**Hand-over note: visit to a patrol contractor**

The customer guards housing estates, parks and shopping streets, and services its machines in its own depots. It wants an outdoor patrol security robot that drives itself, watches, speaks to people and shows them messages. Volume: 200 a year.

- **Duty:** 8 h on a charge at a mean draw of 150 W, and recharged within 8 h. The depots' docks exist: two sprung contacts, 96 mm apart and 186 mm above the ground, giving 58 V and 5 A. The robot backs onto them.
- **Ground:** 1.5 m/s on the level. It must start, stop and stand on wet ramps of up to 12 degrees, and stop from full speed within 1 m on wet level paving.
- **Size:** at most 1,200 long, 700 wide and 1,600 mm high, turning round on a 1.3 m path. At most 120 kg. A guard must be able to push it away when it is dead.
- **Knocks:** 1,500 N on a drive wheel at a kerb. A sideways push of 170 N at the aimed cameras must not topple it.
- **Sight:** aimed cameras that turn endlessly and look from 40 degrees below level to 80 above, by day, by night and in rain, plus a constant view all round.
- **Their software** is written for a 16-line lidar, 103 mm across and 70 high, and a 13.3 inch upright screen.
- **Weather:** -10 to +40 °C, full sun, rain; IP54.
- **Safety:** emergency stop to ISO 13850. If it touches someone at creeping speed, it must stop at once.
- **Service:** depot staff change a battery within 15 minutes.
- **Money:** they will pay about €25,000 each. Tooling for all the pieces we make must stay under €80,000.

How it is built, and who makes what, is open.

The designer's answer:

## What the street asks of it

I budget 95 kg. The pieces add up to about 106.5 kg (1,045 N), so every load below uses that.

- Standing on 12 degrees: 1,045 × sin 12° = 217 N.
- Pulling away there at 0.5 m/s²: 217 + 53 = 270 N.
- Energy: 150 W × 8 h = 1,200 Wh.
- Push on the cameras: 170 N at 1,331 mm, or 226 N m.

## Keeping grip over a ramp's edge

| Choice | Taken | Rejected, and why |
|---|---|---|
| Steering | Two driven wheels in the middle, four castors | Four driven wheels at the corners: turning drags all four tyres sideways over the paving |
| Drive wheels | Sprung | Fixed: where a 12 degree ramp begins, castors 388 from the axle hold the wheels 388 × tan 6° = 41 mm off the ground |
| Springing | Both wheels on one carrier | An arm for each wheel: equal spring loads cancel, and only the castors (339 N × 0.168 m = 57 N m) resist the first lean, so 43 N at the cameras starts it |
| Large covers | Vacuum formed | Injection moulded: one metre-long mould could use up the tooling money |
| Camera drive | Worm, self-locking | Belt: it needs holding current or a brake |

The carrier moves 55 mm up and down. Two lower arms and two upper rods guide it, all level and 200 long, so driving and braking hardly change the tyres' load. The arms are welded to one 28 x 5.5 tube, which makes the pair stiff against roll.

Four struts of 1 N/mm, each squeezed by 121 mm, give 484 N. With the wheels' own weight the tyres carry 707 N and the castors 339 N. At a 12 degree ramp's foot the springs lose 4 × 41 = 164 N, which leaves 543 N on the tyres.

## Torque at the wheel

Pulling away on the ramp needs 270 × 0.16 / 2 = 21.6 N m a wheel. A 400 W servo of 1.27 N m through 30:1 gives 38 N m, or 34 after losses; the gearbox is rated at 40. Its 1.3 N m brake holds 39 N m, where standing needs 17. At 3,000 rpm the 320 mm tyre runs at 1.68 m/s.

Grip is the tighter limit: 270 / 707 = 0.38, where I count on 0.4 from a wet road.

A kerb's blow must not bend the gearbox's shaft, so each wheel has its own hollow axle in two 6205 bearings, 26 apart. With 1,500 N acting 22.5 outside the outer one, that bearing takes 1,500 × 48.5 / 26 = 2.8 kN, against a static rating near 7.8 kN.

## A fixed mast, and a head that gives way

The lidar stands on the chassis, in a notch at the mast's foot. Above it come the screen, a smoked ring with four fixed cameras, and the pan-tilt head. The spine is a 50 x 5 square tube. At its foot the push makes 170 × 0.72 = 122 N m, or 10 MPa on 12,300 mm³.

Pan and tilt each have the same drive: a NEMA 17 stepper, a steel worm and a 50-tooth bronze wheel, rated at 3 N m. The balanced head needs an estimated 0.4 N m; the wheel, hobbed without a throat, suits that, but not 3 N m for long. A forward push of 170 N on a pod, 115 from the pan axis, makes 19.6 N m, so each wheel sits on a tolerance ring that slips at 6 N m. A slip ring lets pan turn endlessly. Pegs stop tilt at -47 and +92 degrees, and the controller keeps 2 degrees off them. One pod has infrared lamps, the other a wiper.

## Covers that grow more than the frame

A black ASA side panel in the sun may get 50 K warmer than at assembly. Its farthest screw is 449 mm from the fixed point, so it moves 449 × 50 × 83e-6 = 1.9 mm on steel. The panels therefore float on shoulder screws in slots that allow 2 mm either way at the rim and 1 mm at the foot.

## Materials and processes at 200 a year

| Pieces | Material | Process, and what it asks |
|---|---|---|
| Shell, hood, fascia, side panels, wheel and mast covers | ASA, 3 mm | Vacuum forming: draft, rounded edges, routed openings |
| Bottom deck, side frames, battery trays | Mild steel S235 | Laser, bending where needed, welding, powder coat |
| Drive plates, arms | Mild steel S235 | Laser, welding; seats reamed in line afterwards |
| Equipment and top decks, screen and lidar brackets | Aluminium 5052-H32 | Laser and brake; relieved corners, clinch nuts |
| Hub carriers, neck, cap, ring deck | Aluminium 6061-T6 | Turning |
| Cheeks, worm brackets | Aluminium 6061-T6 | Milling; bearing seats in one set-up |
| Axles, worms | Steel C45 | Turning; bearing seats ground |
| Pod tubes | Aluminium 6063-T6 | Extrusion with screw ports |
| Head covers, pod bezels, headlamp housings | PA12 | Sintering, no tool |
| Lamp lenses | PC | Small two-plate moulds: they must be clear |

Servos, gearboxes, wheels, castors, struts, batteries, computers, sensors and screen are bought.

## Power, leads and stopping

Two 51.2 V, 15 Ah packs hold 1,536 Wh. They lie across the frame, one at each end, because the drives fill the middle. At 5 A their 30 Ah take about 6 h. Below 5 °C the dock first feeds a 60 W heater in each pack. Two nickel-plated brass strips meet the dock, and a relay and a diode keep them dead elsewhere.

Leads behind the 30 and 40 A fuses are single 6 mm² cores. Motor leads hang with slack to the moving carrier. The leads for lidar, screen, cameras and head climb inside the spine; two 25 mm holes in it pass the plugs for lidar and screen.

The stop button lets the wheels brake for 1 s at most, then cuts all drives until it is released and a separate button is pressed. Braking at 2.6 m/s² needs 277 / 707 = 0.39 of grip. A touch edge on the bumper cuts the drives at once. A key-locked knob at the back lifts both brakes by cable while it is held out; let go, it springs back and sets them. A cord with a grip, 700 long and to be packed with the robot, will loop behind the knob, so that a guard can hold it with one hand and push with the other; it isn't in the model yet.

## Building and opening it

1. Weld the chassis; fit castors, floor electrics, swing frame, carrier, struts, drives and wheels.
2. Slide in the loaded equipment deck; bolt on the top deck with spine and lidar.
3. Lower the shell over the spine; add fascia and bumper.
4. Fit camera ring, head, screen and mast covers.
5. Slide in the packs; fit side panels, wheel covers and hood.

To change a pack, undo the seven screws that hold the left panel, take it off with its wheel cover and unplug its leads. Then undo one strap bolt, pull the pack's two plugs and slide it out.

## Check against the brief

| Target | Verdict |
|---|---|
| 8 h at 150 W | Met on paper for new packs in mild weather: 1,200 of 1,536 Wh; mean draw to be tested. Not shown at -10 °C or for aged packs, which must still give 78%: the maker has to state their capacity, and larger packs must go in if it falls short |
| Recharge in 8 h at the existing docks | To be tested: about 6 h if the packs get all 5 A, but the computers are fed from the same board and take part of it. At -10 °C the heaters leave about 4 A: even without the computers' part, a patrol's 1,200 Wh, or 23.4 Ah, then take 0.5 + 23.4 / 4 = 6.4 h, and flat packs 0.5 + 30 / 4 = 8 h. The two computers' rated 55 W take another 1.1 A: 0.5 + 23.4 / 2.9 = 8.6 h, a miss unless they are made to sleep at the dock. The strips, 76 x 24, are centred on the dock's contacts within 2 mm |
| Pushed away when dead | To be tested: the brakes lift without power, but the motors turn along through 30:1. The knob sets the brakes when let go, because with one that locks out 217 N would drive the robot down a 12 degree ramp. The pull on its cord is to be tested too |
| 1.5 m/s | Met: 1.68 |
| 12 degrees, wet | To be tested: needs 0.38 of an assumed 0.4. Above 10 degrees it keeps to 0.3 m/s. Downhill, 0.4 × 707 - 217 = 66 N are left to brake with, which stop it in about 0.07 m. I bar anything over 15 degrees, and ice |
| Stop within 1 m | To be tested: 1.68² / 5.2 = 0.54 m, plus 0.08 m of delay |
| Size | Met: 1,039 x 600; 1,400 high, about 1,432 with the pods tilted down |
| 1.3 m path | Met: the bumper's ends sweep about 1.11 m. With the wider body and the edge all round, even square corners, 529 ahead of the axle and 350 from the middle, would sweep 2 × √(0.529² + 0.35²) = 1.27 m |
| 120 kg | To be tested: 106.5 by estimate, over my own 95, heated packs included, which leaves 13.5 for the wider body and the edge all round |
| 1,500 N at a wheel | Hub bearings hold; end stops and links to be tested |
| 170 N push | Missed, as there is no margin: (707 × 0.258 + 339 × 0.130) / 1.331 = 170 N with the castors turned inward, 180 N with them trailing. Higher up, less topples it. Wheels and castors must stand 35 farther out on each side: (707 × 0.293 + 339 × 0.165) / 1.331 = 198 N, for a heavier body 670 wide, with struts that press the tyres harder to match. Frame, covers, lamps and struts have to be worked out for that width |
| Camera range | Met: endless pan, -45 to +90 degrees |
| Day, night and rain | To be tested: only one pod has a wiper, and only the other has infrared lamps |
| All-round view | To be tested: four fixed wide-angle cameras, 90 degrees apart, must overlap |
| Lidar and screen | Both fit; the mast hides about 120 degrees behind the lidar. The buyer must say whether the software can do without them; if not, the lidar has to move |
| Speaks to people | To be tested: two 15 W loudspeakers, against street noise |
| -10 to +40 °C | To be tested: such packs must not be charged below 0 °C, so the dock first warms them to 5 °C. From -10 °C their heaters need 14 kg × 15 K × 1,000 J/(kg K) / 120 W = 1,750 s, or about half an hour of the 8 h. Holding them at 5 °C after that takes an estimated 0.22 m² × 8 W/(m² K) × 15 K = 26 W a pack, or about 1 A of the dock's 5. A fan in the mast's back draws air through the body: at 35 m³/h, 220 W of losses and sun warm it by up to 20 K, so to 60 °C on a day of 40. Whether packs, computers and screen bear that has to be worked out, or the fan enlarged |
| IP54 | Missed for the body, which is open below for its wheels. Head and cased units are sealed for it; to be tested. Question to the buyer: will IP54 for each electrical unit do? The screen, and the smoked ring with its cameras and pan drive, share the body's air and would then need sealing |
| ISO 13850 | Missed as drawn: the red button sits on a white cover and must get a yellow background. Braking first and the separate reset agree with the standard. The stop circuit's performance level, at least c, and the reach to a single button at the back are still to be assessed |
| Stop on touch | Missed but for the middle of the front: the edge covers 392 of 600 mm, in front only. At 0.1 m/s stopping takes about 12 of the 16 mm it can crush; to be tested. The edge must run all round, as the robot also backs and turns on the spot: clear of the strips' way to the dock, and at most 15 deep beside the wider body to stay within 700. About 10 of that can crush, so at a creep its ends must swing at no more than 0.05 m/s, where switching, delay and braking take 5 + 2.5 + 0.5 = 8; to be tested. How its rails are held beside panels that float and come off, and what room the docks leave round their contacts, has to be worked out |
| Battery in 15 minutes | To be tested: eight screws and the plugs |
| €25,000, €80,000 of tooling | Not costed. Formed covers, laser-cut frames and sintered small pieces serve both. Before release the parts list needs prices, and so do the forming tools, lens moulds and extrusion die |

The model that follows has neither the wider stance nor the edge all round. They, the other points left open above and the buyer's answers on IP54 and the lidar hold up its release.

design.py (build123d, millimetres) builds the pieces and their assembly, and ends with product, the parts list, where each made piece names the folder of its shop programs. Its other words: bodies: what moves as one, the first standing still; joins: how the copies of a body hold; joints: a tree, each at 0 in the pose drawn; stops: copies that meet at the end of a range; loops: pins that close a linkage; couples: gears, screws, belts and cables; rolls: how it runs on the floor; springs: their two ends; cables: drawn only; order: each copy with the way it comes from, and how far; show: about six seconds of the product at work; along: threaded on before the wire is fixed; yearly: how many are made in a year; spec: the ratings, loads, sizes and flows of such a product; drives: what moves each axis; unit: two parts of one bought reducer or screw. Part 1 of 6:

FILE: design.py
"""Outdoor patrol robot: two sprung drive wheels, four castors, a sensor mast and a twin-pod pan-tilt head.
The front is toward -x and the left side toward -y. Sizes named ..._S are distances from the middle plane."""
import functools
import math

from build123d import *


SIDES = (-1, 1)  # left, right
CLEAR = {2.5: 2.9, 3: 3.4, 4: 4.5, 5: 5.5, 6: 6.6, 8: 9}  # clearance holes
CLINCH = {3: (4.2, 6.3, 1.5), 4: (5.4, 7.9, 2), 5: (6.4, 8.7, 2), 6: (8.7, 11, 4), 8: (10.5, 12.7, 5.5)}  # clinch nuts: hole, body's diameter and height
PITCH = {2.5: 0.45, 3: 0.5, 4: 0.7, 5: 0.8, 6: 1, 8: 1.25}
PILLAR = {3: 5.5, 4: 7, 5: 8}  # hexagon pillars, across flats

# Body: one section, swept round the axle and carried on downward with draft
AXLE_Z = 160
WALL = 3  # formed covers
FULL, GLUE_LINE = 0.1, 0.2  # a formed skin comes out a little full, so what is screwed or bonded to it stands off
DRAFT, FORMED_R = 4, 5  # outer radius of formed edges
BODY_R, CROWN_R, CROWN_ANGLE = 500, 1050, 12  # top of the body, its crown across, and the crown's slope at the fenders
CHANNEL_S = 224  # the hood and the fascia lie between the fenders
FENDER = [(272, 400), (250, 472, 32), (231, 480, 8)]  # distance from the middle, radius, rounding
SHELL_S, SHELL_Z = 267, 90  # the shell's side and lower edges
DECK_Z = 650  # flat top round the mast
COLLAR_X, COLLAR_A, COLLAR_B, COLLAR_SLOPE = 10, 182, 148, 58
FLAT_R = 493  # flats for the bumper and the charging block
MAST_HOLE, CURB = 100, (5, 6)  # the curb keeps rain on the shell's top out of the hole
HATCH_X, HATCH_L, HATCH_W = -305, 160, 250  # service opening under the hood
HOOD_AIM, HOOD_S, HOOD_MID, HOOD_EDGE = 139.5, 222, 224, 209  # direction of its middle; half width; half length in the middle and at the edges
HOOD_RISE, HOOD_RISE_S = 6, 189
HATCH_SEAL = (10, 8.5)  # foam, squeezed to the hood's rise
HOOD_FOOT = 430.5  # its corners are trimmed flat underneath
HOOD_NUTS = [(HOOD_AIM + a, side * 155) for a in (-17, 17) for side in SIDES]  # angle, y
LATCH_HOLE, LATCH_D, LATCH_H, BALL_D, BALL_DEEP = 18, 28, 14, 8, 10  # a ball stud in each nut, a latch under the shell
FASCIA_Z, FASCIA_RIB = 276, (130, 14, 3)
BUMPER_T, BUMPER_H, BUMPER_DEEP = -45, 44, 24  # its middle, measured up the flat; height; depth
BUMPER_S, BUMPER_KINK_S, BUMPER_SWEEP = 196, 130, 9
RAIL_T = 6  # its ends bear 500 N
END_BOLT_T, END_BOLT_S = -55, 88
SONAR_T, SONAR_FLAT_S, SONAR_CROWN, SONAR_D = 22, 92, (7, 170), 19
RELEASE_ANGLE, RELEASE_S, RELEASE_PULL, RELEASE_L = 26, 45, 15, 50  # locked knobs on the back free the brakes (left) and the hood (right)
BUTTON_AT, AERIAL_AT, MIC_X, MIC_Z = (118, -55), (28, -135), -201, 642
CHARGE_BLOCK, CHARGE_T = (210, 78, 10), -31
CHARGE_STRIP, CHARGE_STRIP_S, CHARGE_STRIP_T, CHARGE_PITCH = (76, 24, 3), 48, -8, 50
CHARGE_SLEEVE, CHARGE_HOLE = 8, 8.2  # brass sleeves keep the plastics out of the terminals' clamp
INLET_D, INLET_L = 16, 18  # socket for a hand charger, between the knobs

# Side panels, wheel covers and lamps
PANEL_S, PANEL_R, PANEL_EDGE_R, PANEL_SLOPE = 281, 405, 419, 37
SEAT_S = PANEL_S + FULL
FIELD_R, FIELD_HUB_R, FIELD_DEEP = 381, 212, 3  # the sunk field inside the rim bead
FRONT_LEDGE_Z, REAR_LEDGE = 203, ((230, 240), (380, 270))
CLIP_AT, CLIP_H = (286, 276), 11  # a screw over the rear ledge holds the clip of the flashers' leads
SKIRT = [(-440, 80), (-260, 60, 120), (-190, 76), (190, 58), (375, 58, 60), (440, 96)]  # lower edge
WHEEL_HOLE_R = 174  # the wheel comes off through the panel
PANEL_SCREW_R, PANEL_SCREW_ANGLES = 396, (12, 66, 97, 135, 161)
# A panel floats on shoulder screws, in slots that all point to the middle between the two lowest: 50 K move the farthest 1.9 on the steel frame
SHOULDER_D, PANEL_SLOT, RIM_FLOAT, SKIRT_FLOAT = 6, 6.3, 2, 1
RIM_SHOULDER, SKIRT_SHOULDER, WAVE_T, PANEL_POST_AF = 4, 6.5, 0.5, 10
PANEL_NUT, PANEL_NUT_T, PANEL_NUT_HOLE = 19, 1.2, 7.2  # flat nuts, bonded to the panel, take the wheel cover's upper screws: the tyre rises behind them
GRILLE_AT, GRILLE_D, GRILLE_PITCH, GRILLE_SLOT, GRILLE_ANGLE = (82, 452), 92, 12.5, 6, -45
COVER_S, COVER_R, COVER_FLANGE_R, COVER_SLOPE, COVER_Z = 300, 185, 203, 50, 76
COVER_SCREW_R, COVER_TOP_ANGLES, COVER_FOOT_ANGLES = 194, (56, 66, 114, 124), (196, 344)
EMBOSS_R, EMBOSS_DEEP = 60, 3
BEAD_R, BEAD_W, BEAD_DEEP, BEAD_SPAN = 80, 3, 1.2, 200  # the C round the emboss's nose
HEADLAMP_Z, HEADLAMP_H, HEADLAMP_R, HEADLAMP_RIM, HEADLAMP_ANGLE = 226, 66, 386, 4, 172
HEADLAMP = [(253, 475, 34), (284, 408, 30)]  # as FENDER
HEADLAMP_SPLIT_X = -408  # a groove parts the fluted lens from its plain end
GATE_X, GATE_POCKET = -394, (7, 0.8)  # a pocket in the rim under the lens takes the vestige of its gate, and drains the lamp
FLASHER_FROM, FLASHER_SPAN = 17, 20  # red, then blue above it
TAIL_FROM, TAIL_SPAN, TAIL_R = 4.5, 12.5, 438
LENS_WALL = 2
LENS_ROUND = 1.5 * LENS_WALL  # outside a flasher lens's corners, which leaves half a wall inside
LAMP_LEAD_S, TAIL_LEAD_Z = 241, 260

# Chassis of 3 mm steel with two aluminium decks
SHEET = 3
FRAME_S = 190  # inner face of the side frames
FLOOR_Z, SHELF_Z, WELL_X, SHELF_X = 69, 158, 272, 436  # upper faces of floor and castor shelves; half lengths
CASTOR_X, CASTOR_S, CASTOR_D, CASTOR_TRAIL, CASTOR_HOLES = 388, 168, 125, 38, (60, 80)  # as far out as they can swivel inside the skirt
WING_S, WING_L = 226, 120  # the shelves reach out under the side frames
ARM_WAY_X, ARM_WAY_S, HUB_WAY_X, HUB_WAY_Z = (-256, 76), 148, 76, 282  # arms and drive plates drop through the floor, and the hubs rise in the side frames
TRAY_Z, TRAY_X, TRAY_T, TRAY_BOLT_X = 430, 300, 3, (-240, 0, 240)  # equipment deck
TOP_Z, TOP_T, TOP_X, TOP_BOLT_X = 602, 4, (-160, 104), (-100, 0, 76)
FLANGE_H, FLANGE_BOLT = 32, 22
LINER_R, LINER_W, LINER_T, LINER_Z, LINER_LEG = 185, 81, 1.2, 210, 90  # an arch on two legs
BATTERY, BATTERY_X, SILL_Z = (125, 380, 122), 294, 175  # a pack at each end slides out to the left, through the side frame
BATTERY_TRAY, BATTERY_TRAY_T = (130, 456, 25), 2
BATTERY_Z, BATTERY_SOCKETS = SILL_Z + BATTERY_TRAY_T, {"power": (-35, -135), "manager": (35, -135)}
PAD, PAD_GAP = (36, 20, 3), 2.1  # foam under the strap's lip
STRAP, STRAP_LIP, STRAP_BOLT = (40, 3), 28, 23  # measured from the pack's end
EDGE_LEAD_X, GROMMET_HOLE, PLUG_HOLE = -455, 16, 25  # an HDMI or RJ45 plug passes the larger hole
POWER_BOARD, POWER_BOARD_HOLES, POWER_BOARD_LIFT = (120, 90), (110, 80), 8
POWER_BOX, POWER_BOX_X, BOX_WALL, LID_H, LID_SCREWS = (150, 110, 60), 138, 3, 6, (138, 98)
ENTRY, ENTRY_Z = (8, 86, 16), 52  # split cable seal in the box's front wall
HEAVY, LIGHT, MOTOR_LEAD = 5, 6, 7.5  # diameters of a single core of 6 mm2, of a cable of 2 x 1 mm2 and of one of 4 x 1.5 mm2
POWER_LEADS = {  # diameter, and y of each hole in the seal
    "front battery": (HEAVY, (-28.6, -21.4)), "rear battery": (HEAVY, (-36, -14)), "drives": (HEAVY, (28.6, 21.4)),
    "24 V": (LIGHT, (37,)), "12 V": (LIGHT, (12,)), "charger": (LIGHT, (-3,)),
}
XT60_PITCH = 7.2
UNITS = {  # x, y, z; length, width, height; sockets
    "Navigation computer": (-190, -100, TRAY_Z, 160, 140, 60, 4),
    "Image computer": (-190, 100, TRAY_Z, 160, 140, 60, 5),
    "Network switch": (0, -140, TRAY_Z, 146, 70, 28, 12),
    "Router": (0, 140, TRAY_Z, 120, 70, 28, 3),
    "Sonar controller": (0, -60, TRAY_Z, 120, 56, 24, 10),
    "Lamp driver": (0, 60, TRAY_Z, 120, 56, 24, 10),
    "Converter 24 V": (190, -140, TRAY_Z, 130, 74, 32, 8),
    "Converter 12 V": (190, 140, TRAY_Z, 130, 74, 32, 8),
    "Motion controller": (190, -60, TRAY_Z, 120, 56, 24, 11),
    "Amplifier": (190, 60, TRAY_Z, 120, 56, 24, 4),
    "Left servo driver": (146, -100, FLOOR_Z, 130, 76, 35, 9),
    "Right servo driver": (146, 100, FLOOR_Z, 130, 76, 35, 9),
    "Left brake resistor": (182, -162, FLOOR_Z, 66, 42, 24, 1),
    "Right brake resistor": (182, 162, FLOOR_Z, 66, 42, 24, 1),
    "Contactor": (412, 75, SHELF_Z, 66, 42, 55, 4),
    "Second contactor": (412, 25, SHELF_Z, 66, 42, 55, 4),
    "Precharge resistor": (412, -25, SHELF_Z, 66, 30, 20, 2),
    "Charge relay": (412, -75, SHELF_Z, 66, 42, 35, 4),
    "Safety relay": (190, 0, TRAY_Z, 130, 56, 30, 12),
}

# Drive and suspension
# Both drives stand on one carrier. A swing frame below and two radius rods above, all level and equally long, guide it: driving and braking leave the tyres' load as it is.
# Of 106.5 kg, 350 high and 13 before the axle, the tyres carry 707 N and the castors 339 N. Pushed from the side it tips at 226 N m, or 170 N on a pod, with the castors turned inward, and at 239 N m, or 180 N, with them trailing.
# Standing on 15 degrees either way takes 271 N from tyres that carry 699 N: a friction of 0.39, where a wet road gives 0.4. Steeper ground is barred, by the inertial unit.
# Speed is 1.7 m/s up to 5 degrees, 1 m/s up to 10 and 0.3 m/s up to 15: downhill in the wet it stops in 0.8, 0.55 and 0.55 m.
# The front castors stay down to 445 N of thrust, the rear ones to 300 N of braking. The drivers keep to the rated 425 N, except with a wheel against a kerb.
# Pulling away up 15 degrees at 0.5 m/s2 takes 324 N, and leaves 41 N on the front castors.
TYRE_D, TYRE_W, TYRE_S, RIM_D = 2 * AXLE_Z, 60, 242, 236
PLATE_S, PLATE_T = 174, 8  # inner face of the drive plate: the hub's pieces are measured from here
ARM_L, PIVOT_X, PIVOT_Z, RADIUS_X, RADIUS_Z = 200, -245, 92, -100, 295  # length of arms and radius rods, and their front ends
HINGE_AT, RADIUS_ENDS = (PIVOT_X + ARM_L, PIVOT_Z), [(RADIUS_X, RADIUS_Z), (RADIUS_X + ARM_L, RADIUS_Z)]
PIVOT_D, PIVOT_BUSH_L, HINGE_D, HINGE_BUSH_L, HINGE_PIN_L, BUSH_WALL, END_PLAY = 16, 12, 10, 7, 16, 1, 0.5
LUG_T, LUG_W, PIVOT_TAP = 12, 48, 18  # the lugs are welded with the pin bolted between them
LUG_S = FRAME_S - LUG_T
TUBE_S, TUBE_D, TUBE_WALL = LUG_S - BUSH_WALL - END_PLAY, 28, 5.5
LINK_T, LINK_ENDS = 10, (22, 14)  # radii at the pivot and at the hinge
LINK_S = PLATE_S - BUSH_WALL - END_PLAY - LINK_T
CROSS_AT, CROSS_D, CROSS_WALL = (45, 225), 30, 4
BALL_END_D, BALL_END_W, BALL_END_L, BALL_END_TAP, BALL_END_GRIP, BALL_END_GAP = 15.88, 12, 36, 16, 11, 4  # rod end M8, ISO 12240-4; its rod's engagement, and its spacer
RADIUS_ROD_L = ARM_L - 2 * (BALL_END_L - BALL_END_GRIP)
HUB_CIRCLE, HUB_SPIGOT, WHEEL_CIRCLE, WHEEL_FACE = 100, 64, 70, 79
HUB_BEARINGS, HUB_SEAL_AT, AXLE_JOURNAL = (12, 38), 58, 25.01  # 6205, 25 x 52 x 15
MOTOR_S, MOTOR_X, MOTOR_CIRCLE, DRIVE_RATIO = 80, -62, 70, 30  # 60 mm servo flange
STRUT_X, STRUT_Z, STRUT_L, STRUT_BUMP, STRUT_DROOP, STRUT_EYE = 138, 155, 230, 55, 55, 20
STRUT_SEAT, ROD_SEAT = 26, 25  # the spring's seats, from the upper and the lower eye
PISTON_AT, PISTON_H = 20 + STRUT_BUMP, 8  # under the upper eye
BRAKE_LEVER = (40, 34, -100)  # its tip, on the servo
BOSS_D, BOSS_FLANGE_D, BOSS_FLANGE_T = 22, 44, 4
GEARBOX_FLANGE, AXLE_BORE = 9, 19

# Mast
MAST_R, MAST_TOP = 113, 1093
MAST_SEAM_X = -30  # the cover is parted down its sides to come off the forming tool
MAST_FOOT, MAST_SEAL, MAST_SEAL_GAP = DECK_Z + 2, 5, 3.5  # the covers clear a shell that forms 2 too thick, and end in foam under the ring deck
STRIP_Z, STRIP_L, STRIP_S, STRIP_X, LAP_S, LAP_GAP = 905, 354, 94.5, (-44, -14), 106, 2  # a strip in the front cover laps each seam
BAR, BAR_PITCH, BAR_SCREW_S, BAR_BOLT_S = (211, 24), 300, 99.5, 10  # two bars hold the strips to the spine
STOP_ANGLE, STOP_Z, RESET_Z, STOP_PAD = 55, 1030, 976, 36  # stop and reset buttons, to the right of the mast's back
VENT_Z, VENT, VENT_R, LOUVRE_PITCH = 940, 72, 14, 12  # in the mast's back
FAN, FAN_T, FAN_X, FAN_HOLES = 80, 25, 85, 71.5
FACE_X, FACE_S, FACE_TOP = -119, 103, 1086
NOTCH_Z, BROW_X, BROW_R, BROW_SLOPE = 724, -88, 104, 12
NOTCH_BACK = [(-86, 48), (-31.5, 110)]  # the V behind the lidar
LIDAR_X, LIDAR_D, LIDAR_H = -114, 103, 70
LIDAR_THREAD, LIDAR_PITCH, LIDAR_TAP, LIDAR_CLEAR, LIDAR_DOWEL_S = 6.35, 1.27, 7.5, 7, 44.45  # 1/4-20 UNC between two dowels
DOWEL_SEAT = 3.98  # pressed
DOWEL_D, DOWEL_L = 4, 12
DIAMOND_D, DIAMOND_L, DIAMOND_LAND, DIAMOND_ANGLE = 3.97, 7, 1, 60  # the second dowel is a diamond pin of 5/32 inch: the pair takes 0.16 of error in its distance either way
DIAMOND_COLLAR = 5  # it stops on the bracket, and the lidar's foot shuts it in
LIDAR_HOLE = LIDAR_D + 3  # the lidar stands on the chassis, through the shell
SCREEN_Z, SCREEN_FRAME, SCREEN_WINDOW, SCREEN_CASE = 915, (186, 332, 6), (166, 294), (184, 324, 28)
# The glass floats on foam tape, 1 clear of the bezel's wall and 0.5 under its lip: 40 K move its ends 0.56 on the ASA, and shear the tape by 28 %
FRAME_WALL, FRAME_FACE, FRAME_LIP, GLASS_IN, GLASS_T, TAPE_W, TAPE_T = 3, 7, 1.5, 4, 2, 6, 2
VESA = 100  # VESA 100
SPINE, SPINE_WALL, SPINE_R, FOOT_D, FOOT_T, FOOT_CIRCLE = 50, 5, 6, 184, 10, 160
HEAD_PLATE, HEAD_PLATE_T, HEAD_PLATE_HOLES, CABLE_WAY = 90, 8, 70, 40
SHELL_POSTS = [(0, -100), (0, 100), (70, -70), (70, 70)]
MAST_POST_Z, LINER_SCREW_Z, LIDAR_LEAD_Z, SCREEN_LEAD_Z = (740, 1020), 700, 662, 800
RING_Z, RING_H, RING_FLOOR = 1106, 86, 6
RING_CAMERA_Z, RING_CAMERA_R, RING_CAMERA_T, RING_CAMERA_HOLES = 1150, 74, 14, [(-14, 0), (14, 0)]
POST_R, POST_L, BUFFER, BUFFER_H, BUFFER_HOLE = 92, 90, 18, 5, 11  # each post is bolted through two rubber bushes that clasp the ring deck
SPINE_Z, SPINE_TOP = TOP_Z + FOOT_T, MAST_TOP - HEAD_PLATE_T
SCREEN_BACK = FACE_X + WALL + SCREEN_CASE[2]
BRACKET_SCREW_Z = (SCREEN_Z - 45, SCREEN_Z + 45)
RING_FLOOR_Z = MAST_TOP + RING_FLOOR

# Head
CAP_Z, CAP_T, NECK_R, NECK_TOP = 1194, 10, 66, 1240
HEAD_R, HEAD_TOP, HEAD_ROUND, HEAD_BOSS_R, HEAD_BOSS_S = 64, 1400, 30, 30, 66
TILT_Z, TILT = 1331, 3
POD_S, POD_AF, POD_FLAT, POD_X = 115, 96, 48, (-62, 82)
POD_FRONT, POD_BACK, WINDOW_D, POD_SCREW_X = -76, 98, 73, (-19, 47)
POD_PORT_CIRCLE = 91  # screw ports in the tube
WIPER_R, WIPER_L, WIPER_PARK = 39.5, 58, 34
WIPER_W, WIPER_PEG_AT, WIPER_PEG_D = 6, 8, 4  # a peg ends its swing on each side
WIPER_HUB_L, WIPER_HUB_Z, WIPER_HUB_T, WIPER_LEAF = 9, 3, 3, 0.3  # the arm is a leaf spring, bonded to its hub
WIPER_SET, WIPER_TIP_SET = 3.3, 2  # root and tip are bent so much further toward the glass than they sit, and the blade presses evenly
WIPER_BORE, SPIGOT_H = 10.1, 4  # the motor's seat in the bezel, and the bezel's spigot in the tube
CAP_SCREW_Z, CAP_COUNTERBORE, CAP_SCREW_HEAD = 5, 6, 3  # above its screw's head, each counterbore of a pod's cap is open to the side
BLADE_L, BLADE_W, BLADE_H, BLADE_SPINE = 45, 3, 3.2, 0.8
GASKET, GASKET_SEAT = 1.5, 1  # foam in the head's and the pods' joints, and the depth that it is squeezed to
TABLE_Z, TABLE_T, TABLE_CIRCLE, TABLE_SCREW_ANGLE = 1249, 8, 44, 35
CHEEK_T, CHEEK_W, CHEEK_SCREW_X = 10, 98, 34
HEAD_TIE = (36, 1378)  # y and z of the screws that tie the two covers
SHAFT_D, SHAFT_BORE, TILT_SHAFT_S, POD_HUB_D, POD_HUB_L, POD_HUB_CIRCLE = 20, 12, 86, 42, 16, 32
NECK_CIRCLE = 2 * NECK_R - 8
UPPER_BEARING_Z = NECK_TOP - 16
BEZEL_H = POD_X[0] - POD_FRONT
SLED_X, SLED_T, CAMERA_HOLES = -34, 3, 32
SET_SCREW = 6  # on the tilt shaft's flats
CLUTCH_D, CLUTCH_L = 22, 12  # each worm wheel sits on a tolerance ring, which slips before a push on the pods harms the teeth
CARRIER_D, CARRIER_L, CARRIER_BED = 40, 9, 44  # a turned seat for each tilt seal rides on the shaft, bedded in foam in the covers
HEAD_DOWEL, HEAD_DOWEL_SEAT, HEAD_DOWEL_SLIP, CHEEK_DOWEL_X = 3, 2.98, 3.02, 24
# The worm drive, alike for pan and tilt: origin in the wheel's middle, z toward its mounting face, x toward the worm
MODULE, TEETH, WORM_PITCH_D, WORM_LEAD, WORM_L, WHEEL_W, BACKLASH = 1, 50, 14, 3.15, 20, 10, 0.1
LEAD_ANGLE = round(math.degrees(math.atan(WORM_LEAD / math.pi / WORM_PITCH_D)), 1)
WORM_X, MOUNT_H, STEPPER_Y, STEPPER_HOLES = 32.1, 25, -35, 31  # NEMA 17
WORM_ROOT_D, WORM_TIP_D = WORM_PITCH_D - 2.5 * MODULE, WORM_PITCH_D + 2 * MODULE
WORM_SCREW_Z, WORM_PHASE = -19, 0.75 - TILT * TEETH / 360
WORM_JOURNAL, WORM_NECK_D, WHEEL_HUB_D, WHEEL_HUB_Z = 10.01, 12.5, 34, -16
WORM_BEARINGS, WORM_SEAT, WORM_FLOAT = (-30, 19), 19.02, 0.04  # 6800, 10 x 19 x 5, sliding into an H7 bore
PILOT_ROOM, LEAD_IN = 22.5, 0.5  # the NEMA 17 pilot goes free: the motor centres on the worm before its screws are tightened
HEAD_SEAT = 31.98  # 6804, 20 x 32 x 7, in an N7 bore
BRACKET_HOLES, BRACKET_DOWELS, READER_HOLES = [(44, -12), (44, 8)], [(44, -20), (44, 15.5)], [(-28, -9), (-28, 9)]
SLIP_PLATE_HOLES, SLIP_PLATE_T, BRACKET_TOP = [(WORM_X, -30), (WORM_X, 23)], 3, -21
SHAFT_SLOT, SHAFT_SLOT_S = (16, 10), MOUNT_H + CHEEK_T + 11
TILT_ENDS = (-47, 92)  # the stops; the controller keeps 2 degrees off them
TILT_STOP_S, TILT_STOP_T, TILT_STOP_D, TILT_LUG, TILT_LUG_ANGLE = 18, 6, 32, (26, 10), 245  # a pinned collar, whose lug swings clear of the worm
STOP_PEG_R, STOP_PEG_D, STOP_PEG_SEAT, STOP_PIN_D, STOP_PIN_SEAT, STOP_PIN_SLIP = 22, 5, 4.98, 4, 3.98, 4.02
PAN_TURN = 15  # the pan motor lies between two ring cameras
STEPPER_BOARD, STEPPER_BOARD_HOLES, PAN_BOARD_X, TILT_BOARD_Z, BOARD_LIFT = (62, 42), (54, 34), -60, 1298, 6
BOARD_T = 1.6
POWER_PLUGS = {"front battery": (-42, -25), "rear battery": (-22, -25), "drives": (-42, 25), "24 V": (2, 32), "12 V": (30, 32), "charger": (44, -25)}
STEPPER_PLUGS = {"motor": -18.5, "encoder": -8, "in": 3, "out": 16}  # along one edge

UP, DOWN = (Align.CENTER, Align.CENTER, Align.MIN), (Align.CENTER, Align.CENTER, Align.MAX)
AXLE = Axis((0, 0, AXLE_Z), (0, -1, 0))


# ---------------------------------------------------------------- places

def sin(a):
    return math.sin(math.radians(a))


def cos(a):
    return math.cos(math.radians(a))


def tan(a):
    return math.tan(math.radians(a))


def facing(point, z, x=None):
    """A place whose z axis points this way."""
    return Location(Plane(point, x, z) if x else Plane(point, z_dir=z))


def outward(side, x, s, z):
    return facing((x, side * s, z), (0, side, 0), (1, 0, 0))


def inward(side, x, s, z):
    return facing((x, side * s, z), (0, -side, 0), (1, 0, 0))


def upright(side, s, thick):
    """For a plate drawn flat, in x and z, whose inner face stands s from the middle."""
    return outward(-1, 0, s if side < 0 else -s - thick, 0)


def polar(r, angle):
    return r * cos(angle), r * sin(angle)


def round_axle(r, angle):
    return r * cos(angle), AXLE_Z + r * sin(angle)


def circle_of(d, count, start=0):
    return [polar(d / 2, start + 360 * k / count) for k in range(count)]


def grid(dx, dy, x=0, y=0):
    return [(x + i * dx / 2, y + j * dy / 2) for i in SIDES for j in SIDES]


def above(points, z):
    return [Pos(x, y, z) for x, y in points]


def below(points, z):
    return [Pos(x, y, z) * Rot(180, 0, 0) for x, y in points]


def crown(y):
    return BODY_R - CROWN_R + math.sqrt(CROWN_R**2 - y * y)


def on_crown(angle, y, lift=0):
    """A place on the shell's top, square to it."""
    x, z = round_axle(crown(y), angle)
    lean = math.sqrt(1 - (y / CROWN_R) ** 2)
    return facing((x, y, z), (lean * cos(angle), y / CROWN_R, lean * sin(angle))) * Pos(0, 0, lift)


def on_flat(end, y=0, t=0, lift=0):
    """A place on the shell's front (-1) or rear (1) flat, t up from where the sweep ends; its y axis points up."""
    x, z = round_axle(FLAT_R, DRAFT)
    return facing((end * x, y, z), (end * cos(DRAFT), 0, sin(DRAFT)), (0, end, 0)) * Pos(0, t, lift)


def sonars(end, lift=0):
    angle, s = SONAR_CROWN
    on_sides = [on_crown(90 - end * (90 - angle), side * s, lift) for side in SIDES]
    return [on_sides[0], *(on_flat(end, side * SONAR_FLAT_S, SONAR_T, lift) for side in SIDES), on_sides[1]]


def end_bolts(end, lift=0):
    return [on_flat(end, side * END_BOLT_S, END_BOLT_T, lift) for side in SIDES]


def charge_bolts(lift):
    return [on_flat(1, side * CHARGE_STRIP_S + k * CHARGE_PITCH / 2, CHARGE_STRIP_T, lift) for side in SIDES for k in SIDES]


def unit_holes(name):
    x, y, _, length, width, _, _ = UNITS[name]
    return grid(length + 14, width - 24, x, y) if width > 100 else [(x + k * (length / 2 + 7), y) for k in SIDES]


def socket(name, k):
    """The mouth of a unit's socket, counted from the front."""
    x, y, z, length, _, height, count = UNITS[name]
    return x + (k - (count - 1) / 2) * (length - 10) / count, y, z + height + 6


COVER_TOP, COVER_FOOT = ([round_axle(COVER_SCREW_R, a) for a in angles] for angles in (COVER_TOP_ANGLES, COVER_FOOT_ANGLES))
COVER_SCREWS = COVER_TOP + COVER_FOOT
PANEL_SCREWS = [round_axle(PANEL_SCREW_R, a) for a in PANEL_SCREW_ANGLES]
PANEL_POSTS = COVER_FOOT + PANEL_SCREWS
BOSSES = [*((k * STRUT_X, STRUT_Z + STRUT_L) for k in SIDES), RADIUS_ENDS[0]]
CASTORS = [(end * CASTOR_X, side * CASTOR_S) for end in SIDES for side in SIDES]
CASTOR_BOLTS = [p for x, y in CASTORS for p in grid(*CASTOR_HOLES, x, y)]
DRAIN_D, DRAINS = 10, grid(200, 60, -100)  # in the floor
TRAY_BOLTS = [(x, TRAY_Z - FLANGE_BOLT) for x in TRAY_BOLT_X]
TOP_BOLTS = [(x, TOP_Z - FLANGE_BOLT) for x in TOP_BOLT_X]
PACKS = above([(end * BATTERY_X, 0) for end in SIDES], BATTERY_Z)
STRAPS = [pack * Rot(0, 0, 90 - 90 * side) * Pos(0, BATTERY[1] / 2) for side in SIDES for pack in PACKS]  # +y points away from the pack
BOX_HOLES = [(k * (POWER_BOX[0] / 2 + 7), 0) for k in SIDES]
FLOOR_UNIT_HOLES, SHELF_UNIT_HOLES, DECK_UNIT_HOLES = ([p for name in UNITS if UNITS[name][2] == z for p in unit_holes(name)] for z in (FLOOR_Z, SHELF_Z, TRAY_Z))
FLOOR_UNIT_HOLES += [(POWER_BOX_X + x, y) for x, y in BOX_HOLES]
FOOT_BOLTS = circle_of(FOOT_CIRCLE, 6)
POSTS = circle_of(2 * POST_R, 4, 45)
FLASHER_ANGLES = (FLASHER_FROM + FLASHER_SPAN / 2, FLASHER_FROM + 1.5 * FLASHER_SPAN + 0.3)
HOOD = facing((0, 0, AXLE_Z), (cos(HOOD_AIM), 0, sin(HOOD_AIM)), (sin(HOOD_AIM), 0, -cos(HOOD_AIM)))
PAN_UNIT = Pos(0, 0, CAP_Z - MOUNT_H) * Rot(0, 0, PAN_TURN)
TILT_UNIT = outward(-1, 0, 0, TILT_Z)
WORM_UNITS = (PAN_UNIT, TILT_UNIT)
WORM = facing((WORM_X, 0, 0), (0, 1, 0), (0, 0, -1))  # the worm in its drive; its set screw points away from the mounting face
SPINDLE_TURN = PAN_TURN - TILT
PODS = Pos(0, 0, TILT_Z) * Rot(0, TILT, 0)
POD = {side: PODS * Pos(0, side * POD_S, 0) * Rot(90 - 90 * side, 0, 0) for side in SIDES}  # a pod's +y is its outer side
POD_FACE = {side: PODS * facing((POD_X[0], side * POD_S, 0), (-1, 0, 0), (0, -1, 0)) for side in SIDES}  # z forward, y up
WIPER = POD_FACE[1] * Pos(0, -WIPER_R, 0)
TABLE_SCREWS = [facing((*polar(HEAD_R, a), TABLE_Z + TABLE_T / 2), (*polar(1, a), 0)) for a in (180 - TABLE_SCREW_ANGLE, 180 + TABLE_SCREW_ANGLE, -TABLE_SCREW_ANGLE, TABLE_SCREW_ANGLE)]
BUMPER = on_flat(-1, 0, BUMPER_T, WALL + FULL)
BUMPER_STUDS = [(side * END_BOLT_S, END_BOLT_T - BUMPER_T) for side in SIDES]
GEARBOX_INPUT = facing((MOTOR_X, 0, MOTOR_S - PLATE_S), (1, 0, 0), (0, 1, 0))
COUPLING_SCREW = facing((-11.99, 0, 11), (-1, 0, 0))
CASTOR_AXLE = outward(-1, CASTOR_TRAIL, 0, CASTOR_D / 2 - SHELF_Z + SHEET)
SCREEN = facing((FACE_X, 0, SCREEN_Z), (-1, 0, 0), (0, -1, 0))  # on the mast's face: z forward, y up
STOP, RESET = (facing((*polar(MAST_R + 1, STOP_ANGLE), z), (*polar(1, STOP_ANGLE), 0), (0, 0, 1)) for z in (STOP_Z, RESET_Z))
RELEASES = [on_crown(RELEASE_ANGLE, side * RELEASE_S) for side in SIDES]
INLET = on_crown(RELEASE_ANGLE, 0)
FAN_SEAT = facing((FAN_X, 0, VENT_Z), (-1, 0, 0), (0, -1, 0))
BARS = [facing((-SPINE / 2, 0, STRIP_Z + k * BAR_PITCH / 2), (-1, 0, 0), (0, -1, 0)) for k in SIDES]
STRIP_INSERTS = [facing((-SPINE / 2 - SHEET, BAR_SCREW_S, k * BAR_PITCH / 2), (1, 0, 0)) for k in SIDES]
RING_CAMERAS = [facing((*polar(RING_CAMERA_R, a), RING_CAMERA_Z), (*polar(1, a), 0), (*polar(1, a + 90), 0)) for a in (0, 90, 180, 270)]
PAN_BOARD = PAN_UNIT * Pos(PAN_BOARD_X, 0, MOUNT_H) * Rot(180, 0, 90)  # on the mounting face, z away from it
TILT_BOARD = outward(1, 0, MOUNT_H + CHEEK_T, TILT_BOARD_Z)
CHEEK_SCREWS = grid(2 * CHEEK_SCREW_X, 2 * MOUNT_H + CHEEK_T)
CHEEK_DOWELS = grid(2 * CHEEK_DOWEL_X, 2 * MOUNT_H + CHEEK_T)
STOP_PEG_AHEAD = math.degrees(math.asin((TILT_LUG[1] + STOP_PEG_D) / 2 / STOP_PEG_R))
STOP_PEGS = [polar(STOP_PEG_R, 180 - TILT_LUG_ANGLE + end + k * STOP_PEG_AHEAD) for end, k in zip(TILT_ENDS, SIDES)]  # in the idle cheek
WORM_GAP = WORM_LEAD / 2 - 2.5 * MODULE * tan(20)  # width of the groove's floor
STEPPER_SCREWS = [WORM * Pos(x, y, WORM_BEARINGS[0] + 5) for x, y in grid(STEPPER_HOLES, STEPPER_HOLES)]
SLIP_RING_HOLES = circle_of(35, 3, 60)
POD_PORTS = circle_of(POD_PORT_CIRCLE, 4, 45)
POD_INNER = facing((0, -POD_AF / 2, 0), (0, -1, 0), (1, 0, 0))  # on the flat that faces the centre housing
POD_SCREWS = [facing((x, POD_AF / 2, 0), (0, 1, 0)) for x in POD_SCREW_X]


# ---------------------------------------------------------------- sketches and features that several pieces use

def shifted(corners, by, closed=True):
    """The corners of an outline whose edges are moved to their left."""
    points, out = [Vector(*c[:2]) for c in corners], []
    for k, p in enumerate(points):
        ways = [p - points[k - 1]] * (closed or k > 0) + [points[(k + 1) % len(points)] - p] * (closed or k < len(points) - 1)
        a, b = (Vector(-w.Y, w.X).normalized() for w in (ways[0], ways[-1]))
        out.append(p + (a + b) * (by / (1 + a.dot(b))))
    return [(p.X, p.Y) for p in out]


def outline(corners, inset=0):
    """A sketch through corners (u, v, and a radius if rounded), counter-clockwise, drawn in by inset."""
    points, turns = [Vector(p) for p in shifted(corners, inset)], []
    for k, p in enumerate(points):
        a, b = (points[k - 1] - p).normalized(), (points[(k + 1) % len(points)] - p).normalized()
        r = corners[k][2] - math.copysign(1, b.cross(a).Z) * inset if len(corners[k]) > 2 else 0
        half = a.get_angle(b) / 2
        turns.append((p + a * (r / tan(half)), p + (a + b).normalized() * (r / sin(half) - r), p + b * (r / tan(half))) if r > 0 else (p,))
    with BuildSketch() as sketch:
        with BuildLine():
            for last, turn in zip(turns[-1:] + turns, turns):
                if (last[-1] - turn[0]).length > 1e-4:
                    Line(last[-1], turn[0])
                if len(turn) > 1:
                    ThreePointArc(*turn)
        make_face()
    return sketch.sketch


def bent(middle, thick, inner=1):
    """The section of a bent sheet along its middle line; the inner radius is so many thicknesses."""
    left, right = shifted(middle, thick / 2, False), shifted(middle, -thick / 2, False)
    for k in range(1, len(middle) - 1):
        a, p, b = (Vector(c) for c in middle[k - 1:k + 2])
        to_left = (p - a).cross(b - p).Z > 0
        left[k], right[k] = (*left[k], thick * (inner + 1 - to_left)), (*right[k], thick * (inner + to_left))
    return outline(right + left[::-1])


def web(a, ra, b, rb):
    """Two discs and what lies between their tangents."""
    run = Vector(b) - Vector(a)
    aim, spread = math.degrees(math.atan2(run.Y, run.X)), math.degrees(math.acos((ra - rb) / run.length))
    with BuildSketch() as sketch:
        for at, r in ((a, ra), (b, rb)):
            with Locations(at):
                Circle(r)
        Polygon(*[Vector(at) + Vector(polar(r, aim + k * spread)) for at, r, k in ((a, ra, -1), (b, rb, -1), (b, rb, 1), (a, ra, 1))], align=None)
    return sketch.sketch


def turned(*corners):
    """The half section of a turned piece through corners (diameter, z, and a chamfer if broken), on the XZ plane."""
    flat, points = [Vector(c[0] / 2, c[1]) for c in corners], []
    for k, p in enumerate(flat):
        near = (flat[k - 1], flat[(k + 1) % len(flat)])
        points += [p + (q - p).normalized() * corners[k][2] for q in near] if len(corners[k]) > 2 else [p]
    with BuildSketch() as sketch:
        with BuildLine():
            Polyline(points, close=True)
        make_face()
    return Plane.XZ * sketch.sketch


def drill(d, places, depth=20, over=0):
    """Holes from each place down its z axis, in the part that is being built."""
    with Locations(*[at * Pos(0, 0, over) for at in places]):
        Cylinder(d / 2, depth + over, align=DOWN, mode=Mode.SUBTRACT)


def tap_blind(d, places, depth):
    drill(d, places, depth)
    drill(round(d - PITCH[d], 1), places, depth + 2 * PITCH[d])


def lead_in(d, place):
    """A chamfer at the mouth of a bore."""
    with Locations(place):
        Cone(d / 2, d / 2 + LEAD_IN, LEAD_IN, align=DOWN, mode=Mode.SUBTRACT)


def countersink(d, places, depth=20):
    """For ISO 10642."""
    drill(CLEAR[d], places, depth, 1)
    with Locations(*[at * Pos(0, 0, 1) for at in places]):
        Cone(CLEAR[d] / 2, 1.12 * d + 1, 1.12 * d + 1 - CLEAR[d] / 2, align=DOWN, mode=Mode.SUBTRACT)


def frustum(shape, plane, level, slope, reach, inset=0, rounding=0):
    """A pad (reach < 0) or the room of a hollow (reach > 0) with its flat end at level, as it is inset under the skin. shape(grow) gives the outline."""
    sense = math.copysign(1, reach)
    grow = sense * inset * tan(slope / 2)
    with BuildPart() as part:
        loft([(plane.offset(level - inset + h) * shape(grow + abs(h) / tan(slope))).face() for h in (0, reach)], ruled=True)
        if rounding:
            fillet(part.faces().sort_by(Axis(plane.origin, plane.z_dir * reach))[0].edges(), rounding + sense * inset)
    return part.part


def oval(a, b=None):
    def shape(grow):
        with BuildSketch() as sketch:
            Ellipse(a + grow, b + grow) if b else Circle(a + grow)
        return sketch.sketch
    return shape


def slot(length, width):
    def shape(grow):
        with BuildSketch() as sketch:
            SlotOverall(length + 2 * grow, width + 2 * grow)
        return sketch.sketch
    return shape


def bead(grow):
    with BuildSketch() as sketch:
        with BuildLine(mode=Mode.PRIVATE):
            arc = CenterArc((0, 0), BEAD_R, 180 - BEAD_SPAN / 2, BEAD_SPAN)
        SlotArc(arc, BEAD_W + 2 * grow)
    return sketch.sketch


# ---------------------------------------------------------------- the skin

def radial(angle):
    """The plane of the body's section: u is y, v the distance from the axle."""
    return Plane((0, 0, AXLE_Z), (0, 1, 0), (sin(angle), 0, -cos(angle)))


def swept(section, start=DRAFT, end=180 - DRAFT, legs=140):
    """A section swept round the axle; where it reaches the end of the arch it runs on downward."""
    with BuildPart() as part:
        revolve((radial(start) * section).faces(), AXLE, end - start)
        for angle, way in ((start, 1), (end, -1)):
            if angle in (DRAFT, 180 - DRAFT):
                extrude((radial(angle) * section).faces(), legs, dir=radial(angle).z_dir * way)
    return part.part


def arch(r):
    """The body's outline from the side, at this distance from the axle."""
    def shape(grow=0):
        x, z = round_axle(r + grow, DRAFT)
        foot = x + z * tan(DRAFT)
        with BuildSketch() as sketch:
            with BuildLine():
                ThreePointArc((x, z), (0, AXLE_Z + r + grow), (-x, z))
                Polyline((-x, z), (-foot, 0), (foot, 0), (x, z))
            make_face()
        return sketch.sketch
    return shape


def both_sides(half, apex):
    return [*half, apex, *[(-c[0], *c[1:]) for c in half[::-1]]]


def crown_line(s, lift=0, angle=CROWN_ANGLE):
    """A point on the tangent at which the crown's arc ends."""
    return s, BODY_R - CROWN_R + (CROWN_R + lift) / cos(angle) - s * tan(angle)


@functools.cache
def body(inset=0):
    """The white body's outer shape, or what lies inset under it; its middle is left open."""
    with BuildPart() as part:
        add(swept(outline(both_sides([(300, 310), *FENDER, (*crown_line(CHANNEL_S), 2)], (*crown_line(0), CROWN_R)), inset)))
        with Locations(Pos(0, 0, DECK_Z - inset), on_flat(-1, lift=-inset), on_flat(1, lift=-inset)):
            Box(600, 600, 50, align=UP, mode=Mode.SUBTRACT)
        add(frustum(oval(COLLAR_A, COLLAR_B), Plane((COLLAR_X, 0, 0)), DECK_Z, COLLAR_SLOPE, -50, inset, FORMED_R))
    return part.part


def make_shell():
    with BuildPart() as shell:
        add(body())
        add(body(WALL), mode=Mode.SUBTRACT)
        with Locations((0, 0, SHELL_Z)):
            Box(1100, 2 * SHELL_S, 600, align=UP, mode=Mode.INTERSECT)
        extrude(Plane.XZ * arch(350)(), 300, both=True, mode=Mode.SUBTRACT)
        with BuildSketch(Plane.XY.offset(DECK_Z + 1)):
            RectangleRounded(MAST_HOLE, MAST_HOLE, 8)
            with Locations((HATCH_X, 0)):
                RectangleRounded(HATCH_L, HATCH_W, 25)
        extrude(amount=-300, mode=Mode.SUBTRACT)
        drill(LIDAR_HOLE, [Pos(LIDAR_X, 0, DECK_Z)], 8, 4)
        for d, places in shell_holes():
            drill(d, places, 8, 4)
    return shell.part


def lamp_leads():
    """Where the leads of the head and tail lamps pass through the fenders."""
    (s0, r0, _), (s1, r1, _) = FENDER[1:]
    r = r0 + (r1 - r0) * (LAMP_LEAD_S - s0) / (s1 - s0)
    return [facing((end * math.sqrt(r * r - (z - AXLE_Z) ** 2), side * LAMP_LEAD_S, z), (end, 0, 0)) for end, z in ((-1, HEADLAMP_Z), (1, TAIL_LEAD_Z)) for side in SIDES]


def shell_holes():
    return [
        (5.5, above(SHELL_POSTS, DECK_Z) + lamp_leads() + [facing((COLLAR_X - COLLAR_A - (DECK_Z - MIC_Z) / tan(COLLAR_SLOPE), 0, MIC_Z), (-1, 0, 0))]),
        (LATCH_HOLE, [on_crown(*p) for p in HOOD_NUTS]),
        (CHARGE_HOLE, charge_bolts(0)),
        (16.5, [*above([BUTTON_AT], DECK_Z), INLET]),
        (12.5, above([AERIAL_AT], DECK_Z)),
        (6.6, end_bolts(-1) + end_bolts(1)),
        (SONAR_D + 0.5, sonars(-1)),
        (SONAR_D, sonars(1)),
        (22.5, [*RELEASES, on_flat(-1, 0, END_BOLT_T)]),
    ]


def make_mast_curb():
    width, high = CURB
    with BuildPart() as curb:
        with BuildSketch():
            RectangleRounded(MAST_HOLE + 2 * width, MAST_HOLE + 2 * width, 8 + width)
            RectangleRounded(MAST_HOLE, MAST_HOLE, 8, mode=Mode.SUBTRACT)
        extrude(amount=high)
    return curb.part


def crown_section(lift):
    """The body's crown without its fenders, this far over the skin."""
    return outline(both_sides([(250, 380), crown_line(250)], (*crown_line(0), CROWN_R)), -lift)


def make_hatch_seal():
    """Stuck on the shell round the service opening."""
    width, thick = HATCH_SEAL
    with BuildPart() as seal:
        with BuildSketch(Plane.XY.offset(DECK_Z)):
            with Locations((HATCH_X, 0)):
                for grow, mode in ((3 + width, Mode.ADD), (3, Mode.SUBTRACT)):
                    RectangleRounded(HATCH_L + 2 * grow, HATCH_W + 2 * grow, 25 + grow, mode=mode)
        extrude(amount=-230)
        add(swept(crown_section(FULL + thick), 105, 160), mode=Mode.INTERSECT)
        add(swept(crown_section(FULL), 100, 165), mode=Mode.SUBTRACT)
        extrude(Plane.XZ * arch(400)(), HATCH_W, both=True, mode=Mode.SUBTRACT)
    return seal.part


@functools.cache
def hood_body(inset=0):
    """In the hood's own frame: z through its middle."""
    raised = (*crown_line(HOOD_RISE_S, WALL + HOOD_RISE, 10), 8)
    section = outline(both_sides([(250, 380), crown_line(250, WALL), (*crown_line(HOOD_RISE_S + 12, WALL), 2), raised], (*crown_line(0, WALL + HOOD_RISE, 10), CROWN_R + WALL + HOOD_RISE)), inset)
    with BuildPart() as part:
        add(HOOD.inverse() * swept(section, HOOD_AIM - 33, HOOD_AIM + 33))
    return part.part


def hood_outline():
    with BuildSketch() as sketch:
        with BuildLine():
            for end in SIDES:
                ThreePointArc((end * HOOD_EDGE, -HOOD_S), (end * HOOD_MID, 0), (end * HOOD_EDGE, HOOD_S))
                Line((-HOOD_EDGE, end * HOOD_S), (HOOD_EDGE, end * HOOD_S))
        make_face()
    return sketch.sketch


def make_hood():
    with BuildPart() as hood:
        add(hood_body())
        add(hood_body(WALL), mode=Mode.SUBTRACT)
        extrude(Plane.XY.offset(HOOD_FOOT) * hood_outline(), 150, dir=(0, 0, 1), mode=Mode.INTERSECT)
    return hood.part


@functools.cache
def fascia_body(inset=0):
    length, width, rise = FASCIA_RIB
    with BuildPart() as part:
        add(swept(crown_section(WALL - inset), 155))
        with Locations(on_flat(-1, lift=WALL - inset)):
            Box(600, 600, 50, align=UP, mode=Mode.SUBTRACT)
        add(frustum(slot(length, width), Plane(on_flat(-1, 0, SONAR_T)), WALL + rise, 35, -rise - 1, inset, FORMED_R))
        flat = Plane(on_flat(-1, lift=WALL - inset))
        fillet([edge for edge in part.edges() if 0 < edge.bounding_box().size.Y < length + 20 and all(abs(flat.to_local_coords(edge @ t).Z) < 0.001 for t in (0, 0.5, 1))], 2 + inset)
    return part.part


def make_fascia():
    with BuildPart() as fascia:
        add(fascia_body())
        add(fascia_body(WALL), mode=Mode.SUBTRACT)
        with Locations((-BODY_R, 0, SHELL_Z)):
            Box(130, 2 * HOOD_S, FASCIA_Z - SHELL_Z, align=UP, mode=Mode.INTERSECT)
        drill(SONAR_D, sonars(-1), 4, 8)
        drill(6.6, end_bolts(-1) + [on_flat(-1, 0, END_BOLT_T)], 4, 8)
    return fascia.part

def field(grow):
    """The sunk field of a side panel: inside the rim bead, round the wheel cover, above the skirts."""
    (x0, z0), (x1, z1) = REAR_LEDGE
    with BuildSketch() as sketch:
        with Locations((0, AXLE_Z)):
            Circle(FIELD_R + grow)
            Circle(FIELD_HUB_R - grow, mode=Mode.SUBTRACT)
        rise = (z1 - z0) / (x1 - x0)
        add(outline([(-500, FRONT_LEDGE_Z), (0, FRONT_LEDGE_Z), (0, z0 - rise * x0), (500, z0 + rise * (500 - x0)), (500, 700), (-500, 700)], -grow), mode=Mode.INTERSECT)
        fillet(sketch.vertices().filter_by(lambda corner: corner.Y < z1 + 10), 6 + grow)
    return sketch.sketch


@functools.cache
def panel_body(inset=0):
    with BuildPart() as part:
        add(frustum(arch(PANEL_R), Plane.XZ, PANEL_S, PANEL_SLOPE, -24, inset))
        add(frustum(field, Plane.XZ, PANEL_S - FIELD_DEEP, 35, FIELD_DEEP + 1, inset, 2), mode=Mode.SUBTRACT)
        fillet(part.faces().sort_by(Axis.Y)[0].edges().filter_by(lambda edge: edge.center().Z > 1), FORMED_R - inset)
    return part.part


def panel_outline():
    with BuildSketch() as sketch:
        add(arch(PANEL_EDGE_R)())
        add(outline([*SKIRT, (440, 700), (-440, 700)]), mode=Mode.INTERSECT)
        with Locations((0, AXLE_Z)):
            Circle(WHEEL_HOLE_R, mode=Mode.SUBTRACT)
            Rectangle(2 * WHEEL_HOLE_R, AXLE_Z, align=(Align.CENTER, Align.MAX), mode=Mode.SUBTRACT)
        with BuildSketch(mode=Mode.SUBTRACT):  # notch for the headlamp
            with Locations((-420, HEADLAMP_Z)):
                Rectangle(120, HEADLAMP_H + 3)
            add(arch(HEADLAMP_R - RIM_FLOAT - 0.5)(), mode=Mode.SUBTRACT)
        for k in range(-3, 4):  # loudspeaker grille
            off = k * GRILLE_PITCH
            with Locations(Pos(*GRILLE_AT) * Rot(0, 0, GRILLE_ANGLE) * Pos(0, off)):
                SlotOverall(2 * math.sqrt((GRILLE_D / 2) ** 2 - off**2), GRILLE_SLOT, mode=Mode.SUBTRACT)
        for screws, travel in ((PANEL_SCREWS, RIM_FLOAT), (COVER_FOOT, SKIRT_FLOAT)):
            for x, z in screws:
                with Locations((x, z)):
                    SlotCenterToCenter(2 * travel, PANEL_SLOT, math.degrees(math.atan2(z - COVER_FOOT[0][1], x)), mode=Mode.SUBTRACT)
        with Locations(*COVER_TOP):
            Circle(PANEL_NUT_HOLE / 2, mode=Mode.SUBTRACT)
    return sketch.sketch


@functools.cache
def make_left_side_panel():
    with BuildPart() as panel:
        add(panel_body())
        add(panel_body(WALL), mode=Mode.SUBTRACT)
        extrude(Plane.XZ.offset(260) * panel_outline(), 30, dir=(0, -1, 0), mode=Mode.INTERSECT)
        for d, points in ((CLEAR[5], [round_axle(PANEL_SCREW_R, a) for a in FLASHER_ANGLES]), (CLEAR[4], [CLIP_AT])):
            drill(d, [outward(-1, x, PANEL_S, z) for x, z in points])
    return panel.part


def mirrored(left):
    with BuildPart() as right:
        add(left)
        mirror(about=Plane.XZ, mode=Mode.REPLACE)
    return right.part


def make_right_side_panel():
    return mirrored(make_left_side_panel())


@functools.cache
def cover_body(inset=0):
    middle, flange = Plane(outward(-1, 0, 0, AXLE_Z)), SEAT_S + WALL
    with BuildPart() as part:
        add(frustum(oval(COVER_R), middle, COVER_S, COVER_SLOPE, flange - COVER_S - 6, inset, FORMED_R))
        for x, z in COVER_SCREWS:  # a notch in the rim for each screw
            add(frustum(oval(5.5), Plane(outward(-1, x, 0, z)), flange, 62, 18, inset), mode=Mode.SUBTRACT)
            fillet(part.edges(Select.NEW).filter_by(lambda edge: edge.center().Y < inset - flange - 0.01), WALL + 1 - inset)
        add(frustum(slot(300 + 2 * EMBOSS_R, 2 * EMBOSS_R), Plane(outward(-1, 150, 0, AXLE_Z)), COVER_S - EMBOSS_DEEP, 16, EMBOSS_DEEP + 1, inset, 2), mode=Mode.SUBTRACT)
        add(frustum(bead, middle, COVER_S - BEAD_DEEP, 16, BEAD_DEEP + 0.5, inset), mode=Mode.SUBTRACT)
        with Locations(outward(-1, 0, flange - inset, AXLE_Z)):
            Cylinder(COVER_FLANGE_R + 10, 10, align=DOWN)
    return part.part


def cover_outline():
    with BuildSketch() as sketch:
        with Locations((0, AXLE_Z)):
            Circle(COVER_FLANGE_R)
        with Locations((0, COVER_Z)):
            Rectangle(500, 400, align=(Align.CENTER, Align.MIN), mode=Mode.INTERSECT)
    return sketch.sketch


@functools.cache
def make_left_wheel_cover():
    with BuildPart() as cover:
        add(cover_body())
        add(cover_body(WALL), mode=Mode.SUBTRACT)
        extrude(Plane.XZ.offset(PANEL_S - 1) * cover_outline(), 30, dir=(0, -1, 0), mode=Mode.INTERSECT)
        drill(CLEAR[5], [outward(-1, x, SEAT_S + WALL, z) for x, z in COVER_TOP], 5, 0.5)
        with BuildSketch(Plane.XZ.offset(PANEL_S - 1)):
            with Locations(*COVER_FOOT):
                SlotCenterToCenter(2 * SKIRT_FLOAT, PANEL_SLOT)
        extrude(amount=WALL + 1.5, mode=Mode.SUBTRACT)
    return cover.part


def make_right_wheel_cover():
    return mirrored(make_left_wheel_cover())


def headlamp_band(inset, rim):
    """The left headlamp's outer shape, inset under its face and drawn in by rim all round."""
    with BuildSketch() as section:
        add(outline([(-200, 300), (-200, 497), *[(-c[0], *c[1:]) for c in HEADLAMP], (-HEADLAMP[-1][0], 300)], inset))
        with Locations((-FENDER[-1][0] - rim, HEADLAMP_R + rim)):
            Rectangle(100, 200, align=(Align.MAX, Align.MIN), mode=Mode.INTERSECT)
    with BuildPart() as band:
        add(swept(section.sketch, 160))
        with Locations((-440, -250, HEADLAMP_Z)):
            Box(200, 100, HEADLAMP_H - 2 * rim, mode=Mode.INTERSECT)
    return band.part


def fender_room(lift, start, end):
    """The left fender and what lies inside it, out to the side panel's inner face."""
    return swept(outline([(-200, 340), (-200, 492), *[(-c[0], *c[1:]) for c in FENDER[:0:-1]], (-FENDER[0][0], FENDER[0][1]), (-FENDER[0][0], 340)], -lift), start, end)


@functools.cache
def make_left_headlamp_housing():
    with BuildPart() as housing:
        add(headlamp_band(0, 0))
        add(fender_room(GLUE_LINE, 159, 180 - DRAFT), mode=Mode.SUBTRACT)
        add(headlamp_band(-1, HEADLAMP_RIM), mode=Mode.SUBTRACT)
        with BuildSketch(Plane.XZ.offset(HEADLAMP[-1][0])):
            with Locations((GATE_X, HEADLAMP_Z - HEADLAMP_H / 2 + HEADLAMP_RIM)):
                Rectangle(GATE_POCKET[0], 2 * GATE_POCKET[1])
        extrude(amount=2 * LENS_WALL, both=True, mode=Mode.SUBTRACT)
    return housing.part


def make_right_headlamp_housing():
    return mirrored(make_left_headlamp_housing())
